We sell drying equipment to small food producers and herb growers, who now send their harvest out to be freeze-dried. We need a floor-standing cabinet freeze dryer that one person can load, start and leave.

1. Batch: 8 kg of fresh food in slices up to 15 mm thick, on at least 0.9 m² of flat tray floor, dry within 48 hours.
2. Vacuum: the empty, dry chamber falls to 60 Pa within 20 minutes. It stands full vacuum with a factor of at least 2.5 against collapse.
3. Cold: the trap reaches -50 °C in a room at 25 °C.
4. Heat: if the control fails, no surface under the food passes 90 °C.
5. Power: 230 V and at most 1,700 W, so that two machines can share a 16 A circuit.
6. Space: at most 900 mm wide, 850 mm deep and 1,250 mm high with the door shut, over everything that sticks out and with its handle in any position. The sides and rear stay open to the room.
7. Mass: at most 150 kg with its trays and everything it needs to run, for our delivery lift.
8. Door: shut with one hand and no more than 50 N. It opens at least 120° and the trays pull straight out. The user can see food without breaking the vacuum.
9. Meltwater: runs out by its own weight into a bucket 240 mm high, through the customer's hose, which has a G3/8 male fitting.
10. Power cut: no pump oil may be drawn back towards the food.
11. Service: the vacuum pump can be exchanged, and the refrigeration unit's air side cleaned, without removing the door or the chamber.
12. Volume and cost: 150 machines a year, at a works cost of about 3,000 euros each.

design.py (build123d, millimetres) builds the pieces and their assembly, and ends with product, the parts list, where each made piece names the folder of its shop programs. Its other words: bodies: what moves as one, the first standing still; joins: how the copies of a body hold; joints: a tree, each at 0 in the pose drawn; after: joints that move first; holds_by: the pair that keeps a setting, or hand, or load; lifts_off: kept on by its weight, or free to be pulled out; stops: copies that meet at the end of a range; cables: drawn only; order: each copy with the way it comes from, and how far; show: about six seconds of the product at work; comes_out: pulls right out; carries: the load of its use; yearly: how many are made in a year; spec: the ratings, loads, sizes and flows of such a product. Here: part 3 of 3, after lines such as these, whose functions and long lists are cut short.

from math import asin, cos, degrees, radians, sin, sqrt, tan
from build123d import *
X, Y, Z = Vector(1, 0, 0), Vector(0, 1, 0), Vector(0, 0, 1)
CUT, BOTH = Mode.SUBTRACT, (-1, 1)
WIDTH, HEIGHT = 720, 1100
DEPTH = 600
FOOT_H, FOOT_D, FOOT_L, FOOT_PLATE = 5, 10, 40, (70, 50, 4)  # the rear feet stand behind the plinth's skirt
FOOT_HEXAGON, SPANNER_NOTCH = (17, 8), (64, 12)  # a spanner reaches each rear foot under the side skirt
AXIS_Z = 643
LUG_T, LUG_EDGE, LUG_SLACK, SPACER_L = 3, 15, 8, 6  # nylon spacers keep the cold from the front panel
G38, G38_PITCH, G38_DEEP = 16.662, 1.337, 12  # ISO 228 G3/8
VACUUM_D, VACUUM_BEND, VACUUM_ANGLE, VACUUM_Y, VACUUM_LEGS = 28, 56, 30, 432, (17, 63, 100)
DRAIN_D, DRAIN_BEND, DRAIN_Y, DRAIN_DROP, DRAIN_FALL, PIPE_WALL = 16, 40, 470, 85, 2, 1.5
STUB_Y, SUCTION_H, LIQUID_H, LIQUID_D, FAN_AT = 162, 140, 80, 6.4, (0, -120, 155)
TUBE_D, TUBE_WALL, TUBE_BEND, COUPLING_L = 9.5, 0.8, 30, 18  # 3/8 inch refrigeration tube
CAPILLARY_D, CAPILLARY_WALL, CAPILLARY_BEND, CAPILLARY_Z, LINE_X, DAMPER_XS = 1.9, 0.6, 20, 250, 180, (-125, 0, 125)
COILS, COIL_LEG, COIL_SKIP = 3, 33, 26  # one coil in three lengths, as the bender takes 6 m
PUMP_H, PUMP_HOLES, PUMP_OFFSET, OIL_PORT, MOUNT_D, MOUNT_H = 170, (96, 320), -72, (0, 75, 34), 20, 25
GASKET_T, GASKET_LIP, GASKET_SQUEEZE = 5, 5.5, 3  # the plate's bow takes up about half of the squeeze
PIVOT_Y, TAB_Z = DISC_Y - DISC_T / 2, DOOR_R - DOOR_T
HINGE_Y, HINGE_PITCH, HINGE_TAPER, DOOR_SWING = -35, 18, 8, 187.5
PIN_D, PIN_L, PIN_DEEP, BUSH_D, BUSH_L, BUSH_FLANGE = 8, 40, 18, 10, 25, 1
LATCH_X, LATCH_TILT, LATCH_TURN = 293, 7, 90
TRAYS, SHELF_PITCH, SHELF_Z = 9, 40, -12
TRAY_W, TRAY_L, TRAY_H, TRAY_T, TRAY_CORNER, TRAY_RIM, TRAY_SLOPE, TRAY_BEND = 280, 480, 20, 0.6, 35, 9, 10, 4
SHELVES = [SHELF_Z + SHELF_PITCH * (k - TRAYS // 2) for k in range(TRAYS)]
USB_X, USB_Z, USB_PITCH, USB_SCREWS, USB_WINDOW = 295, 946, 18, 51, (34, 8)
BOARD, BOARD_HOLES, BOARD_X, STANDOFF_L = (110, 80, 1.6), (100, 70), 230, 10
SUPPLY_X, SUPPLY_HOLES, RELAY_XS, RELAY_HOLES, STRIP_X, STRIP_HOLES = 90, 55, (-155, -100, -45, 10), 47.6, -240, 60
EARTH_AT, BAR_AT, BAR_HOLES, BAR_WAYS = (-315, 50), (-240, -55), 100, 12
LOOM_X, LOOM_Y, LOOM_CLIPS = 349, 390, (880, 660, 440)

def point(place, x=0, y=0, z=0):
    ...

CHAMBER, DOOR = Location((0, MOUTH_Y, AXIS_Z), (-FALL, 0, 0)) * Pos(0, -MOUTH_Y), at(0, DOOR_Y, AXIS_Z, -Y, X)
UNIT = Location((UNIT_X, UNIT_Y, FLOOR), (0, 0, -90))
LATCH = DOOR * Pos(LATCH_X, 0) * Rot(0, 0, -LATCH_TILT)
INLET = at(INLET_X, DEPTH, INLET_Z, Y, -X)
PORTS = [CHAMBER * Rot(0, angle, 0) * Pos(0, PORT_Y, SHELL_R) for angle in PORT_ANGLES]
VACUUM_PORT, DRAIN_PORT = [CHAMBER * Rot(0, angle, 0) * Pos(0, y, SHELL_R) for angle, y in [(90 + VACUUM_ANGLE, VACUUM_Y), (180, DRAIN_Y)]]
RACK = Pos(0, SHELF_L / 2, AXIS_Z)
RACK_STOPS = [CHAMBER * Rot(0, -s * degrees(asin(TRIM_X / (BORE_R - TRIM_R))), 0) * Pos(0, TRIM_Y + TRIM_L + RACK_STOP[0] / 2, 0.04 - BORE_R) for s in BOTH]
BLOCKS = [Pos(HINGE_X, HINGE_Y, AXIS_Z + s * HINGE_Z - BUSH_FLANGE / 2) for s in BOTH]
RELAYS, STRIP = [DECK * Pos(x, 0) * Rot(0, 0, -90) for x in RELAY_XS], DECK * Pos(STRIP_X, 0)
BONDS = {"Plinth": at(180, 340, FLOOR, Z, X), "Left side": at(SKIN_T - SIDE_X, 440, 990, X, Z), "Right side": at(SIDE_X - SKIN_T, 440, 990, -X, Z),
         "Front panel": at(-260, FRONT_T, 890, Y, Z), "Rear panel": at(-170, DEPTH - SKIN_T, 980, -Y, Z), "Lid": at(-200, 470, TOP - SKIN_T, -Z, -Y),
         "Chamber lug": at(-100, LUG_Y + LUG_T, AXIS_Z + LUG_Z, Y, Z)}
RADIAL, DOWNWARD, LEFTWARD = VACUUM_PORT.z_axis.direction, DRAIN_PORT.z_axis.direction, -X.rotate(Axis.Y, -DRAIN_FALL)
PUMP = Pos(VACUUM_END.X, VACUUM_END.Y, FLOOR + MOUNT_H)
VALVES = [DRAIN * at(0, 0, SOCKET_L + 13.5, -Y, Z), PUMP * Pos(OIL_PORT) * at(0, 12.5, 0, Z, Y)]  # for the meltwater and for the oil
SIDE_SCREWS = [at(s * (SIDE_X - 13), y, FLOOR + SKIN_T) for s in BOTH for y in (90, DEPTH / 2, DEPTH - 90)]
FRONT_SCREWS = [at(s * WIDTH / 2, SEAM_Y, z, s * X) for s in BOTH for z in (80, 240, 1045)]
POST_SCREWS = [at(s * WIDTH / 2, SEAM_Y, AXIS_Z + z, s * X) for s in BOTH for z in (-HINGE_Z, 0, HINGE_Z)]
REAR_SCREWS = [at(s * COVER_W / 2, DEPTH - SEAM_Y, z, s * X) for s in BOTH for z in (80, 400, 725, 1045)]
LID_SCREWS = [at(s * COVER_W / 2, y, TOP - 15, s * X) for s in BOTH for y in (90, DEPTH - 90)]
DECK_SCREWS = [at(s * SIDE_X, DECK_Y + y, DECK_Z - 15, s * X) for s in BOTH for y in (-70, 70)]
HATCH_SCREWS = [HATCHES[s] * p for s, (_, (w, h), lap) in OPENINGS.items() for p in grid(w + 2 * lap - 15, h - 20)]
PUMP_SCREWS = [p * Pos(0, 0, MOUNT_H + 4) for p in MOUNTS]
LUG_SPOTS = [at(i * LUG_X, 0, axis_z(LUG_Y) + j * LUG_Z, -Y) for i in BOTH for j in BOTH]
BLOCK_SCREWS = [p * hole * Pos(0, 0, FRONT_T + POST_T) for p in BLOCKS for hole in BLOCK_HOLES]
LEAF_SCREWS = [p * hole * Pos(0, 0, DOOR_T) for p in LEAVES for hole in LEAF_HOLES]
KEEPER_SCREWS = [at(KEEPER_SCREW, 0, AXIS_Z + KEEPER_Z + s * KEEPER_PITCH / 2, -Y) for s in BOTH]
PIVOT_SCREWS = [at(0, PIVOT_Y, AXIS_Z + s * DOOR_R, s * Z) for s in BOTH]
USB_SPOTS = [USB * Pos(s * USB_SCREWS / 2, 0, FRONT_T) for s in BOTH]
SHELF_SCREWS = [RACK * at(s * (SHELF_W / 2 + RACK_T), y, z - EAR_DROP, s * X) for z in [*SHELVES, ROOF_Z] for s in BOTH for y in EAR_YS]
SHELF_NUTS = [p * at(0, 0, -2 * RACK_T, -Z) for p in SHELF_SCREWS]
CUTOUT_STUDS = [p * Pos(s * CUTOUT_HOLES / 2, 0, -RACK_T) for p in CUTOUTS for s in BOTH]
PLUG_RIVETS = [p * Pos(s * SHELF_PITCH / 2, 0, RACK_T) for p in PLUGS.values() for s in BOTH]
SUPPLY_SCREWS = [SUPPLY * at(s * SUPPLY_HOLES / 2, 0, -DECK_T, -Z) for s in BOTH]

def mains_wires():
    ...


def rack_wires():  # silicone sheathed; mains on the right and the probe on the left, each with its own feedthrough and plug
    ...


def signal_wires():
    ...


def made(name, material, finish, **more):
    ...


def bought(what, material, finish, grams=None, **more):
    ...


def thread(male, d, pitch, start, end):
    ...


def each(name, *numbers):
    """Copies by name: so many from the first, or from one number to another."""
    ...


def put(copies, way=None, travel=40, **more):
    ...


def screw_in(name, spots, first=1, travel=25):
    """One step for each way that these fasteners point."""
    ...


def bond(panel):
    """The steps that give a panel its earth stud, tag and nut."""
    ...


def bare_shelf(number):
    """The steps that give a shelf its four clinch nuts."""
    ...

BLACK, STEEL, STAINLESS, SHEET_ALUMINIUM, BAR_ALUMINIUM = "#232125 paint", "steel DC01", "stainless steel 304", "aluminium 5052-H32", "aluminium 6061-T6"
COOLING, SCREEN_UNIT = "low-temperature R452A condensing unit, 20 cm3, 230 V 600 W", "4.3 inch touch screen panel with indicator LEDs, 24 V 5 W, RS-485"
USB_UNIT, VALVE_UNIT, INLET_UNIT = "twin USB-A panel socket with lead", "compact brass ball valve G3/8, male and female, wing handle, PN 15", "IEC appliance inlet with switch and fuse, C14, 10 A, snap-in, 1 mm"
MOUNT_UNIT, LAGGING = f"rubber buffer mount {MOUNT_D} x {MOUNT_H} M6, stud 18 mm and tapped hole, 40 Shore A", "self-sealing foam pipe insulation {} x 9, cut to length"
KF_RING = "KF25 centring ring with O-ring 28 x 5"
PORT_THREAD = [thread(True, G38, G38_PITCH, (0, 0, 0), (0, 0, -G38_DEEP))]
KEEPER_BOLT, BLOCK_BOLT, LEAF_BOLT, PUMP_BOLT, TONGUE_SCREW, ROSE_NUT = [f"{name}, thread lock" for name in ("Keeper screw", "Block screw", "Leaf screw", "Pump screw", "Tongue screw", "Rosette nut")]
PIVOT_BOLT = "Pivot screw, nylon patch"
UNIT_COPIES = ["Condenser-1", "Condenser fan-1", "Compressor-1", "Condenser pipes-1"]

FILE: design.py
SCREEN_COPIES = ["Touch screen-1", "Screen foil-1", "Display-1", "Power LED-1", *each("Status LED", 2)]
LATCH_COPIES = ["Latch lever-1", "Cross pin-1", "Latch spindle-1", "Latch tongue-1", "Tongue washer-1", TONGUE_SCREW + "-1"]
SHOWN_TRAY = f"Tray-{TRAYS // 2 + 1}"
CIRCUIT = ["Condenser pipes-1", f"Coupling-{COILS + 1}", "Suction line-1", *[f"{name}-{k + 1}" for k in range(COILS) for name in ("Coupling", "Evaporator coil")],
           "Coil reducer-1", "Capillary-1", "Liquid reducer-1", "Condenser pipes-1"]
ALONG = CHAMBER.y_axis.direction

product = {
    "name": "Cabinet freeze dryer",
    "yearly": 150,
    "pieces": {
        **{k: v for name in ("Plinth", "Plinth rail", "Left side", "Right side", "Front panel", "Rear panel", "Service hatch", "Condenser grille", "Lid", "Cradle") for k, v in made(name, STEEL, BLACK).items()},
        **{k: v for name in ("Foot plate", "Foot arm", "Door post") for k, v in made(name, "mild steel S235", BLACK).items()},

        **{k: v for name in ("Chamber shell", "Chamber rim", "Dished end", "Chamber lug", "Vacuum pipe", "Drain pipe", "Latch tongue", "Tray") for k, v in made(name, STAINLESS, "stainless steel").items()},
        **{k: v for name in ("Evaporator coil", "Suction line", "Capillary") for k, v in made(name, "copper", "copper").items()},
        **{k: v for name in ("Insulating wrap", "Insulating pad") for k, v in made(name, "foam", "dark grey foam").items()},
        **{k: v for name in ("Shelf", "Rack side", "Electrics deck") for k, v in made(name, SHEET_ALUMINIUM, "aluminium").items()},
        **{k: v for name in ("Hinge block", "Hinge leaf", "Latch lever") for k, v in made(name, BAR_ALUMINIUM, "#18181a paint").items()},
        **{k: v for name in ("Port socket", "Disc pivot", "Keeper") for k, v in made(name, STAINLESS, "stainless steel").items()},
        **{k: v for name in ("Front saddle", "Rear saddle") for k, v in made(name, "acetal (POM)", "black plastic").items()},
        **made("Rosette", BAR_ALUMINIUM, "#18181a anodised"),
        **made("Latch spindle", "stainless steel 420", "stainless steel"),  # bar as sold, quenched and tempered
        **made("Door plate", "mild steel S235", "#bcbcbe paint"),
        **made("Sealing disc", "acrylic", "clear"),
        **made("Control board", "FR4", "green"),
        "Foot nut": bought("hexagon weld nut DIN 929 M10, steel", "mild steel S235", BLACK, threads=[thread(False, FOOT_D, 1.5, (0, 0, 0), (0, 0, 8))]),
        "Levelling foot": bought("appliance foot M10 x 40, pad 36, spanner hexagon 17, nylon patch, 150 kg", "zinc steel", "blackened steel", threads=[thread(True, FOOT_D, 1.5, (0, 0, -FOOT_HEXAGON[1]), (0, 0, -FOOT_L))]),
        "Frame screw": {"bought": "TAPPING 4.2x9.5", "finish": "blackened steel"},
        "Cover screw": {"bought": "TAPPING 4.2x9.5", "finish": "blackened steel"},
        "Hatch screw": {"bought": "ISO7380 M4x6", "finish": "blackened steel"},  # their seats are masked, so they earth the hatch
        "Post screw": {"bought": "ISO7380 M5x10", "finish": "blackened steel"},
        KEEPER_BOLT: {"bought": "ISO7380 M4x12", "finish": "blackened steel"},
        "Chamber screw": {"bought": "ISO7380 M6x20", "finish": "blackened steel"},
        "Chamber washer": bought("large washer ISO7093 M6, 18 x 1.6", "steel", "blackened steel"),
        "Chamber nut": bought("hexagon weld nut DIN 929 M6, stainless", STAINLESS, "stainless steel", threads=[thread(False, 6, 1, (0, 0, 0), (0, 0, 5))]),
        "Chamber spacer": bought(f"round spacer M6 x {SPACER_L}, bore 6.4, outside 12, glass-filled nylon", "PA6-GF30", "black plastic"),
        "Lock nut": {"bought": "ISO7040 M6"},
        "Rack stop": bought("weld pin 8 x 12, ISO 13918 UT, stainless", STAINLESS, "stainless steel"),
        "Mount stud": bought(MOUNT_UNIT, "zinc steel", "zinc steel", threads=[thread(True, 6, 1, (0, 0, 0), (0, 0, -18))]),
        "Mount rubber": bought(MOUNT_UNIT, "rubber NBR", "black rubber"),
        "Mount plate": bought(MOUNT_UNIT, "zinc steel", "zinc steel", threads=[thread(False, 6, 1, (0, 0, MOUNT_H), (0, 0, MOUNT_H - 8))]),
        PUMP_BOLT: {"bought": "ISO4762 M6x10"},
        "Machine bolt": {"bought": "ISO4017 M8x20"},
        "Machine nut": {"bought": "ISO7040 M8"},
        "Port seal": bought("bonded sealing washer for G3/8, stainless with a silicone lip", STAINLESS, "stainless steel"),
        "Drain grommet": bought("EPDM grommet, bore 24, for a 30 mm hole in 1 mm sheet", "rubber EPDM", "black rubber"),
        "Foam tape": bought("self-adhesive closed-cell foam tape 10 x 10", "foam", "dark grey foam"),
        **{f"{name} lagging": bought(LAGGING.format(round(d)), "foam", "dark grey foam") for name, d in [("Suction", TUBE_D), ("Vacuum", VACUUM_D), ("Drain", DRAIN_D)]},
        "Capillary damper": bought("self-adhesive slit rubber block for capillary tube, 20 x 20 x 31", "rubber EPDM", "black rubber"),
        "Air collar": bought("self-adhesive closed-cell foam strip 40 x 11, cut to a frame", "foam", "dark grey foam"),
        "Feedthrough": bought("potted vacuum feedthrough G3/8, 3 wires, 250 V 10 A", STAINLESS, "stainless steel", 70, threads=PORT_THREAD),
        "Vacuum gauge": bought("Pirani vacuum sensor G3/8, 24 V, 0 to 10 V", STAINLESS, "stainless steel", 110, threads=PORT_THREAD),
        "Drain valve": bought(VALVE_UNIT, "brass", "nickel", 68, threads=[thread(True, G38, G38_PITCH, (-21.5, 0, 0), (-12.5, 0, 0)), thread(False, G38, G38_PITCH, (21.5, 0, 0), (12, 0, 0))]),
        "Drain valve handle": bought(VALVE_UNIT, "aluminium", "red", 7),
        "Door gasket": bought(f"silicone lip gasket for a 500 mm vacuum chamber rim, lip {GASKET_LIP} high", "silicone", "black rubber"),
        "Coupling": bought("copper solder coupling 3/8 inch", "copper", "copper"),
        "Coil reducer": bought("copper solder reducer 3/8 inch to 1.9 mm", "copper", "copper"),
        "Liquid reducer": bought("copper solder reducer 1/4 inch to 1.9 mm", "copper", "copper"),
        "Condenser": bought(COOLING, "zinc steel", "zinc steel", 8350),
        "Condenser fan": bought(COOLING, "aluminium", "aluminium", 138),
        "Compressor": bought(COOLING, "mild steel S235", "black steel", 11600),
        "Condenser pipes": bought(COOLING, "copper", "copper"),
        "Vacuum pump": bought("two-stage rotary vane vacuum pump 230 V 370 W, 8 m3/h, KF25 inlet, with mist filter", "aluminium", "grey paint", 9000, threads=[thread(False, G38, G38_PITCH, OIL_PORT, Vector(OIL_PORT) - Y * G38_DEEP)]),
        "Hose tail": bought("hose barb fitting G3/8, hose 10 mm, straight, brass", "brass", "brass", threads=[thread(True, G38, G38_PITCH, (0, 0, 0), (0, 0, -8))]),
        "Oil hose": bought("oil-proof hose 10 x 16", "rubber NBR", "black rubber"),
        "Flange seal": bought(KF_RING, "rubber NBR", "black rubber"),
        "Centring ring": bought(KF_RING, "aluminium", "aluminium"),
        **{name: bought("KF25 hinged clamp with wing screw", "aluminium", "aluminium") for name in ("Flange clamp", "Flange clamp jaw")},
        "Isolation valve": bought("vacuum solenoid valve DN 25, KF25 to hose tail, 230 V 15 W, closed at rest", "aluminium", "aluminium", 600),
        "Vacuum hose": bought("wire-reinforced oil-proof vacuum hose 27 x 38", "rubber NBR", "black rubber"),
        "Hose clip": bought("worm drive hose clip 25 to 40, stainless", STAINLESS, "stainless steel"),
        PIVOT_BOLT: {"bought": "ISO7380 M6x12"},
        "Hinge pin": bought(f"half-length reverse-taper grooved pin ISO 8741 {PIN_D} x {PIN_L}, stainless A1", "stainless steel 303", "stainless steel"),
        "Hinge bush": bought(f"flanged plain bush {PIN_D} x {BUSH_D} x {BUSH_L}, flange 15, plastic", "acetal (POM)", "grey plastic"),
        BLOCK_BOLT: {"bought": "ISO4762 M5x16"},
        LEAF_BOLT: {"bought": "ISO4762 M5x10"},
        ROSE_NUT: {"bought": "ISO4035 M16x1.5"},
        "Thrust washer": bought("plain thrust bearing 10 x 18 x 2, thickness to 0.05", "acetal (POM)", "black plastic"),
        "Cross pin": bought("slotted spring pin ISO 8752 4 x 20", "spring steel", "blackened steel"),
        "Wave washer": bought("wave spring washer 10 x 16 x 0.2, for 10 mm shaft, 30 N", "spring steel", "bright steel", flexible=True),
        "Tongue washer": bought("large or penny washer M4, 16 x 1.2, zinc steel", "zinc steel", "zinc steel"),
        TONGUE_SCREW: {"bought": "ISO4762 M4x10"},
        "Stop stud": bought("weld pin 8 x 20, ISO 13918 UT, steel", "mild steel S235", "#bcbcbe paint"),
        "Edge trim": bought("silicone U-channel edge trim for 1.5 mm sheet, cut to length", "silicone", "white rubber"),
        "Heater mat": bought("silicone heater mat 230 V 50 W, 260 x 450, self-adhesive, sealed leads, with thermal fuse", "silicone", "#c8552a rubber", 190),
        "Rack rivet": bought("blind rivet 3.2 x 6, dome, aluminium, grip 1.5 to 3.5", "aluminium", "aluminium", set=True),
        "Heater cut-out": bought("flat bimetal thermostat 20 x 8 x 4 with two fixing ears, 80 C, opens when hot, 5 A, sealed", "phenolic", "black plastic", 3),
        **{name: bought(what, STAINLESS, "stainless steel") for name, what in [("Shelf screw", "ISO7380 M3x6"), ("Shelf nut", "CLINCH M3"), ("Shelf stud", "STUD M3x8"), ("Stud nut", "ISO10511 M3")]},
        "Rack plug": bought("sealed 3-pole plug with flanged socket, 250 V 10 A", "PBT-GF30 V0", "black plastic", 22),
        "Probe plug": bought("sealed 2-pole signal plug with flanged socket", "PBT-GF30 V0", "black plastic", 10),
        "Temperature probe": bought("NTC 10k surface temperature sensor, sealed", STAINLESS, "stainless steel", 3),
        "Touch screen": bought(SCREEN_UNIT, "ABS", "#9a9aa2 plastic", 280),
        "Screen foil": bought(SCREEN_UNIT, "PET", "#8b9090 plastic"),
        "Display": bought(SCREEN_UNIT, "glass", "#bdbcc2 plastic"),
        "Power LED": bought(SCREEN_UNIT, "PC", "#9fe0a8 plastic"),
        "Status LED": bought(SCREEN_UNIT, "PC", "#d8d8d0 plastic"),
        "Screen clamp": bought("panel clamp with M4 screw for the touch screen", "zinc steel", "zinc steel"),
        "USB socket": bought(USB_UNIT, "PVC", "black plastic", threads=[thread(False, 3, 0.5, (s * USB_SCREWS / 2, 0, 0), (s * USB_SCREWS / 2, 0, -8)) for s in BOTH]),
        "USB shell": bought(USB_UNIT, "steel", "nickel"),
        "USB screw": {"bought": "ISO7380 M3x6", "finish": "blackened steel"},
        "Mains inlet": bought(INLET_UNIT, "PA6", "black plastic", 27),
        "Mains rocker": bought(INLET_UNIT, "PC", "red plastic"),
        "Standoff": {"bought": f"STANDOFF M3x{STANDOFF_L}"},
        "Board screw": {"bought": "ISO7045 M3x6"},
        "Power supply": bought("enclosed power supply 24 V 25 W, 1.1 A, 78 x 51 x 28", "aluminium", "aluminium", 170, threads=[thread(False, 3, 0.5, (s * SUPPLY_HOLES / 2, 0, 0), (s * SUPPLY_HOLES / 2, 0, 4)) for s in BOTH]),
        "Supply screw": {"bought": "ISO7045 M3x5"},
        "Solid state relay": bought("solid state relay 25 A, 24 to 380 V AC, control 3 to 32 V DC", "white plastic, potted", "white plastic", 105),
        "Terminal strip": bought("barrier terminal strip, 4 poles, 450 V, 20 A", "PA6", "black plastic", 35),
        "Clinch nut": {"bought": "CLINCH M4"},
        "Relay screw": {"bought": "ISO7045 M4x8"},
        "Earth stud": {"bought": "STUD M5x16"},
        "Earth tag": bought("ring tag M5 for 2.5 mm2 wire, tinned copper", "copper", "tin"),
        "Earth nut": bought("hexagon nut M5 with serrated flange, stainless", STAINLESS, "stainless steel", threads=[thread(False, 5, 0.8, (0, 0, 0), (0, 0, 5))]),
        "Panel stud": bought("earthing weld stud M5 x 12 with a flange of 13, stainless", STAINLESS, "stainless steel", threads=[thread(True, 5, 0.8, (0, 0, 1), (0, 0, 12))]),
        "Earth bar": bought(f"brass earth bar, {BAR_WAYS} ways", "brass", "brass"),
        "Loom clip": bought("self-adhesive nylon cable saddle, 28 x 11", "PA6", "white plastic"),
    },
    "bodies": {
        "cabinet": ["Plinth-1"],
        "door": ["Door plate-1", *each("Disc pivot", 2), *each(PIVOT_BOLT, 2), *each("Hinge leaf", 2), *each("Hinge bush", 2), *each(LEAF_BOLT, 4),
                 "Rosette-1", ROSE_NUT + "-1", "Thrust washer-1", "Wave washer-1", "Stop stud-1"],
        "disc": ["Sealing disc-1"], "latch": LATCH_COPIES, "tray": [SHOWN_TRAY], "fan": ["Condenser fan-1"], "drain": ["Drain valve handle-1"], "oil": ["Drain valve handle-2"], "rocker": ["Mains rocker-1"],
    },
    "joins": [
        ["Plinth rail-1", "Plinth-1", "weld"],  # spot welds
        ["Stop stud-1", "Door plate-1", "weld"],  # stud weld
        *[[c, "Chamber shell-1", "weld"] for c in ["Chamber rim-1", "Dished end-1", *each("Chamber lug", 2), *each("Port socket", 3), "Vacuum pipe-1", "Drain pipe-1"]],  # TIG
        *[[c, "Chamber shell-1", "weld"] for c in each("Rack stop", 2)],  # stud welds
        ["Port socket-4", "Drain pipe-1", "weld"],
        *[[a, b, "weld"] for a, b in zip(each("Chamber nut", 4), 2 * each("Chamber lug", 2))],  # tacked by TIG
        *[["Chamber shell-1", c, "rests"] for c in ("Front saddle-1", "Rear saddle-1")],
        *[[c, "Chamber shell-1", "solder"] for c in each("Evaporator coil", COILS)],  # soft solder, to carry the heat
        *[[a, b, "solder"] for a, b in zip(CIRCUIT, CIRCUIT[1:])],  # silver brazed by torch
        *[["Insulating wrap-1", f"{name}-1", "glue"] for name in ("Evaporator coil", "Insulating pad", "Foam tape", "Suction lagging", "Vacuum lagging", "Drain lagging")],
        *[[c, other, how] for c in each("Capillary damper", len(DAMPER_XS)) for other, how in [("Cradle-2", "glue"), ("Capillary-1", "clamp")]],
        *[[jaw, c, "clamp"] for jaw in ("Flange clamp-1", "Flange clamp jaw-1") for c in ("Isolation valve-1", "Vacuum pump-1")], ["Oil hose-1", "Hose tail-1", "press"],
        ["Door gasket-1", "Chamber rim-1", "press"],
        *[[c, "Vacuum hose-1", "clamp"] for c in each("Hose clip", 2)],
        *[["Vacuum hose-1", c, "press"] for c in ("Vacuum pipe-1", "Isolation valve-1")],

        *[[f"{name}-{k}", c, "weld"] for name, first in [("Foot arm", 1), ("Foot plate", 2)] for k in (1, 2) for c in ("Plinth-1", f"Foot nut-{2 * k - 2 + first}")],
        *[[f"{name}-{1 + (name == 'Chamber lug')}", f"Panel stud-{k}", "weld"] for k, name in enumerate(BONDS, 1)],  # stud welds, before the coat
        ["Drain valve-1", "Port socket-4", "glue"], *[["Drain valve-2", c, "glue"] for c in ("Vacuum pump-1", "Hose tail-1")],  # screwed in with pipe sealant, which seals them and keeps them as turned

        ["Drain grommet-1", "Left side-1", "snap"], ["Drain grommet-2", "Rear panel-1", "snap"], ["Foam tape-1", "Chamber shell-1", "glue"], ["Air collar-1", "Left side-1", "glue"],
        *[[c, "Right side-1", "glue"] for c in each("Loom clip", len(LOOM_CLIPS))],
        *[[f"{a}-{k}", f"{b}-{k}", "press"] for a, b in [("Hinge pin", "Hinge block"), ("Hinge bush", "Hinge leaf")] for k in (1, 2)],
        *[[a, b, "clamp"] for a, b in zip(each("Edge trim", 2), each("Rack side", 2))],
        *[["Cross pin-1", c, "press"] for c in ("Latch lever-1", "Latch spindle-1")],
        *[[c, "Chamber shell-1", "rests"] for c in each("Edge trim", 2)],
        *[[a, b, "glue"] for a, b in zip(each("Heater mat", TRAYS), each("Shelf", TRAYS))],  # its own adhesive, on the shelf's open underside
        *[[c, f"Shelf-{k // n + 1}", "press"] for name, spots, n in [("Shelf nut", SHELF_NUTS, 4), ("Shelf stud", CUTOUT_STUDS, 2)] for k, c in enumerate(each(name, len(spots)))],
        *[[a, b, "rests"] for a, b in zip(each("Tray", TRAYS), each("Shelf", TRAYS)) if a != SHOWN_TRAY],
        ["Temperature probe-1", "Chamber shell-1", "glue"], ["Temperature probe-2", f"Shelf-{TRAYS // 2 + 1}", "glue"],
        *[[c, "Touch screen-1", "glue"] for c in SCREEN_COPIES[1:]],
        *[[c, "USB socket-1", "press"] for c in each("USB shell", 2)],  # moulded into the bought socket
        *[[c, "Touch screen-1", "clamp"] for c in each("Screen clamp", 2)],
        ["Mains inlet-1", "Rear panel-1", "snap"],
        *[[c, "Electrics deck-1", "press"] for c in [*each("Standoff", 4), *each("Clinch nut", 12), "Earth stud-1"]],
        *[[c, side, "press"] for side, k in [("Left side-1", 13), ("Right side-1", 17)] for c in each("Clinch nut", k, k + 3)], ["Earth stud-2", "Rack side-2", "press"],
    ],
    "joints": [
        {"name": "door", "type": "hinge", "on": "cabinet", "moves": "door", "at": BLOCKS[0].position, "axis": -Z, "range": [0, DOOR_SWING], "after": {"latch": LATCH_TURN}, "lifts_off": True, "holds_by": "hand"},
        {"name": "latch", "type": "hinge", "on": "door", "moves": "latch", "at": LATCH.position, "axis": -Y, "range": [0, LATCH_TURN], "holds_by": ["Wave washer-1", "Latch tongue-1"]},
        {"name": "swivel", "type": "hinge", "on": "door", "moves": "disc", "at": [0, PIVOT_Y, AXIS_Z], "axis": Z, "range": [-1.35, 1.35], "after": {"latch": LATCH_TURN, "door": 120}},
        {"name": "tray", "type": "slide", "on": "cabinet", "moves": "tray", "at": point(RACK, z=SHELF_Z), "axis": -Y, "range": [0, TRAY_L], "after": {"latch": LATCH_TURN, "door": 120}, "comes_out": True, "lifts_off": True},
        {"name": "fan", "type": "hinge", "on": "cabinet", "moves": "fan", "at": point(UNIT, *FAN_AT), "axis": X},
        *[{"name": name, "type": "hinge", "on": "cabinet", "moves": name, "at": p.position, "axis": p.z_axis.direction, "range": [0, 90], "holds_by": [f"Drain valve handle-{k}", f"Drain valve-{k}"]}
          for k, (name, p) in enumerate(zip(("drain", "oil"), VALVES), 1)],
        {"name": "mains", "type": "hinge", "on": "cabinet", "moves": "rocker", "at": point(INLET, 0, 14, 2), "axis": Z, "range": [0, 18], "holds_by": ["Mains rocker-1", "Mains inlet-1"]},
    ],
    "stops": [
        {"joint": "latch", "at": 0, "between": ["Latch tongue-1", "Keeper-1"]},
        {"joint": "latch", "at": LATCH_TURN, "between": ["Latch tongue-1", "Stop stud-1"]},
        {"joint": "door", "at": DOOR_SWING, "between": ["Door plate-1", "Front panel-1"]},
    ],
    "cables": mains_wires() + rack_wires() + signal_wires(),
    "order": [
        {"group": "coil", "steps": [  # brazed and leak-tested on the bench, where the torch gets all round
            put("Evaporator coil-1"), put("Coupling-1", X), put("Coupling-2", -X, 20),
            put("Evaporator coil-2", path=[X * -12, ALONG * 140]), put("Coupling-3", -X, 20),
            put("Evaporator coil-3", path=[X * -12, ALONG * 140]), put("Coil reducer-1", -X, 20),
            put("Suction line-1", X), put("Capillary-1", -X, 20), put("Coupling-4", -X, 20), put("Liquid reducer-1", -X, 20)]},
        {"group": "chamber", "steps": [
            put("Chamber shell-1"), put("Dished end-1", ALONG), put("Vacuum pipe-1", RADIAL), put("Drain pipe-1", DOWNWARD), put("Port socket-4", LEFTWARD),
            *screw_in("Port socket", PORTS), *screw_in("Rack stop", RACK_STOPS),
            put("@coil", -ALONG, 450),  # untwisted by 30 degrees it opens by 5 mm; it is drawn tight again, and soldered once rim and lugs are welded
            put("Chamber lug-1", -Z, 150), put("Chamber lug-2", Z, 150), put("Chamber rim-1", -Y), put(each("Chamber nut", 4), Y, 15), *bond("Chamber lug"),
            put("Temperature probe-1", Z), *[put(f"{name}-1", in_place="wound") for name in ("Foam tape", "Insulating wrap")],  # while the ports are still bare
            put("Insulating pad-1", ALONG, 60), put("Vacuum lagging-1", along="Vacuum pipe-1"),
            *screw_in("Port seal", PORTS), *screw_in("Feedthrough", PORTS[::2], travel=60), put("Vacuum gauge-1", PORTS[1].z_axis.direction)]},
        *[{"group": f"cradle {k}", "steps": [put(f"Cradle-{k}"), put(saddle, -Y), *[put(each(name, 2 * k + 3, 2 * k + 4), -Y) for name in ("Chamber washer", "Chamber screw")], put(each("Lock nut", 2 * k - 1, 2 * k), Y)]}
          for k, saddle in [(1, "Front saddle-1"), (2, "Rear saddle-1")]],
        {"group": "pump", "steps": [
            put("Vacuum pump-1"), put(["Centring ring-1", "Flange seal-1"], Z), put("Isolation valve-1", Z), put("Flange clamp jaw-1", -X, 60), put("Flange clamp-1", X, 60),
            put("Vacuum hose-1", Z), put(each("Hose clip", 2), Z, 100), put(["Drain valve-2", "Drain valve handle-2"], Y), put("Hose tail-1", Y)]},
        {"group": "front", "steps": [
            put("Front panel-1"), *bond("Front panel"), put(each("Door post", 2), Y), put("Keeper-1", Y, 80), *screw_in(KEEPER_BOLT, KEEPER_SCREWS),
            put(each("Hinge block", 2), -Y), put(each("Hinge pin", 2), Z), *screw_in(BLOCK_BOLT, BLOCK_SCREWS),
            put(SCREEN_COPIES, -Y), put("Screen clamp-1", path=[X * 5, Y * 40]), put("Screen clamp-2", path=[X * -5, Y * 40]),
            put(["USB socket-1", *each("USB shell", 2)], Y), *screw_in("USB screw", USB_SPOTS)]},
        {"group": "electrics", "steps": [
            put("Electrics deck-1"), put([*each("Standoff", 4), *each("Clinch nut", 12), "Earth stud-1"], -Z),
            put(["Control board-1", "Power supply-1", *each("Solid state relay", len(RELAYS)), "Terminal strip-1", "Earth bar-1"], Z), put([*each("Board screw", 4), *each("Relay screw", 12)], Z),
            *[put(f"{name}-{k}", Z) for k in (9, 10) for name in ("Earth tag", "Earth nut")], *screw_in("Supply screw", SUPPLY_SCREWS)]},
        {"group": "left", "steps": [put("Left side-1"), *bond("Left side"), put(each("Clinch nut", 13, 16), X)]},
        {"group": "right", "steps": [put("Right side-1"), *bond("Right side"), put(each("Clinch nut", 17, 20), -X), put(each("Loom clip", len(LOOM_CLIPS)), -X)]},
        {"group": "rear", "steps": [put("Rear panel-1"), *bond("Rear panel"), put("Drain grommet-2", Y)]},
        {"group": "lid", "steps": [put("Lid-1"), *bond("Lid")]},
        *[{"group": f"shelf {k}", "steps": [  # mat and probe are bonded to the loose shelf, and the cut-out is screwed to it
            *bare_shelf(k), put(each("Shelf stud", 2 * k - 1, 2 * k), Z), put([f"Heater mat-{k}", f"Heater cut-out-{k}", *["Temperature probe-2"] * (z == SHELF_Z)], -Z),
            put(each("Stud nut", 2 * k - 1, 2 * k), -Z)]} for k, z in enumerate(SHELVES, 1)],
        {"group": "roof", "steps": bare_shelf(TRAYS + 1)},
        {"group": "wired side", "steps": [put("Rack side-2"), put("Earth stud-2", -X), put(["Rack plug-1", "Earth tag-8"], X), put("Earth nut-8", X), *screw_in("Rack rivet", PLUG_RIVETS[2:], 3)]},
        {"group": "rack", "steps": [
            put("Rack side-1"), put("Probe plug-1", -X), *screw_in("Rack rivet", PLUG_RIVETS[:2]),
            *[put(f"@shelf {k + 1}", X) for k in range(TRAYS)], put("@roof", X), put("@wired side", X), *screw_in("Shelf screw", SHELF_SCREWS), put(each("Edge trim", 2), -Z)]},
        {"group": "handle", "steps": [put("Latch lever-1"), put("Latch spindle-1", Y, 50), put("Cross pin-1", LATCH.x_axis.direction)]},
        {"group": "sealing disc", "steps": [put("Sealing disc-1"), *screw_in("Disc pivot", PIVOT_SCREWS)]},
        {"group": "door", "steps": [
            put("Door plate-1"), put("Stop stud-1", Y), put(each("Hinge leaf", 2), -X), put(each("Hinge bush", 2), -Z), *screw_in(LEAF_BOLT, LEAF_SCREWS),
            put("Rosette-1", -Y), put(ROSE_NUT + "-1", Y), put("Thrust washer-1", -Y), put("@handle", -Y),
            *[put(c, Y) for c in ("Wave washer-1", "Latch tongue-1", "Tongue washer-1", TONGUE_SCREW + "-1")], put("@sealing disc", Y, 60), *screw_in(PIVOT_BOLT, PIVOT_SCREWS)]},
        put("Plinth-1"), put(["Plinth rail-1", *each("Foot plate", 2)], -Z), put(each("Foot arm", 2), -Y, 280), put(each("Foot nut", 4), -Z), *bond("Plinth"),
        *[put([f"Mount {name}-{k}" for name in ("stud", "rubber", "plate")], Z) for k in range(1, 5)], put(each("Lock nut", 5, 8), -Z, 50), put(each("Levelling foot", 4), -Z, 60),
        put("@cradle 1", Z), put("@cradle 2", Z), put(each("Frame screw", 7, 12), path=[Z * 15, Y * 60]),
        put("@pump", Z), *screw_in(PUMP_BOLT, PUMP_SCREWS), put("Oil hose-1", Y),
        put("@chamber", Z, 400), put(each("Capillary damper", len(DAMPER_XS)), path=[Z * 15, Y * -60]),
        put(UNIT_COPIES, -X, 500),  # its stubs slide into the couplings
        put(each("Machine bolt", 4), Z, 25), put(each("Machine nut", 4), -Z, 50),
        *[put(f"{name} lagging-1", in_place="opened") for name in ("Suction", "Drain")],
        put("@left", -X), put("@right", X), *screw_in("Frame screw", SIDE_SCREWS), put("Drain grommet-1", -X), put("Air collar-1", -Y, 400),
        put("@front", -Y, 80), *screw_in("Post screw", POST_SCREWS), *screw_in("Cover screw", FRONT_SCREWS),
        *[step for k, p in enumerate(LUG_SPOTS, 1) for step in [  # each spacer slips in behind the panel, and its screw clamps it
            put(f"Chamber spacer-{k}", path=[X * (65 if p.position.X > 0 else -65), Y * DEPTH]), put(f"Chamber washer-{k}", -Y), put(f"Chamber screw-{k}", -Y)]],
        put("@electrics", Z, 200), *screw_in("Frame screw", DECK_SCREWS, 13),
        put("@rear", Y, 50), *screw_in("Cover screw", REAR_SCREWS, 7), put(["Mains inlet-1", "Mains rocker-1"], Y), put(["Drain valve-1", "Drain valve handle-1"], LEFTWARD),
        put("Condenser grille-1", -X), put("Service hatch-1", X), *screw_in("Hatch screw", HATCH_SCREWS), put("@lid", Z), *screw_in("Cover screw", LID_SCREWS, 15),
        put("@rack", -ALONG, 560), put(each("Tray", TRAYS), -Y, 560), put("Door gasket-1", -Y), put("@door", path=[Z * 40, Y * -80]),
    ],
    "show": [
        {"move": {"latch": LATCH_TURN}, "seconds": 0.7}, {"move": {"door": 120}, "seconds": 1.2}, {"move": {"tray": 240}, "seconds": 0.8}, {"move": {"tray": 0}, "seconds": 0.8},
        {"move": {"door": 0}, "seconds": 1.2}, {"move": {"latch": 0}, "seconds": 0.7}, {"light": True, "move": {"fan": 1080}, "seconds": 1, "steady": True},
    ],
    "carries": [{"on": each("Tray", TRAYS), "newtons": 100}],
    "spec": {
        "size": [WIDTH, None, HEIGHT], "grams": 138000,
        "volts": 230, "watts": 1450, "hot": {c: 60 for name in ("Heater mat", "Heater cut-out") for c in each(name, TRAYS)},
        "mates": [["Drain valve-1", "G3/8"]],
        "loads": [*[{"in": c, "bar": 1} for c in ("Chamber shell-1", "Dished end-1", "Sealing disc-1")], {"joint": "latch", "newtons": 50}],  # the bar acts from outside, on the evacuated chamber
        "flows": [{"of": "water", "bar": 1, "in": point(DRAIN_PORT, z=20), "out": point(VALVES[0], 10), "open": {"drain": 90}, "shut": {"drain": 0}, "bore": 7},
                  {"of": "air", "bar": 1, "in": point(VACUUM_PORT, z=-12), "out": point(PUMP, z=PUMP_H - 30), "bore": 25}],
    },
}
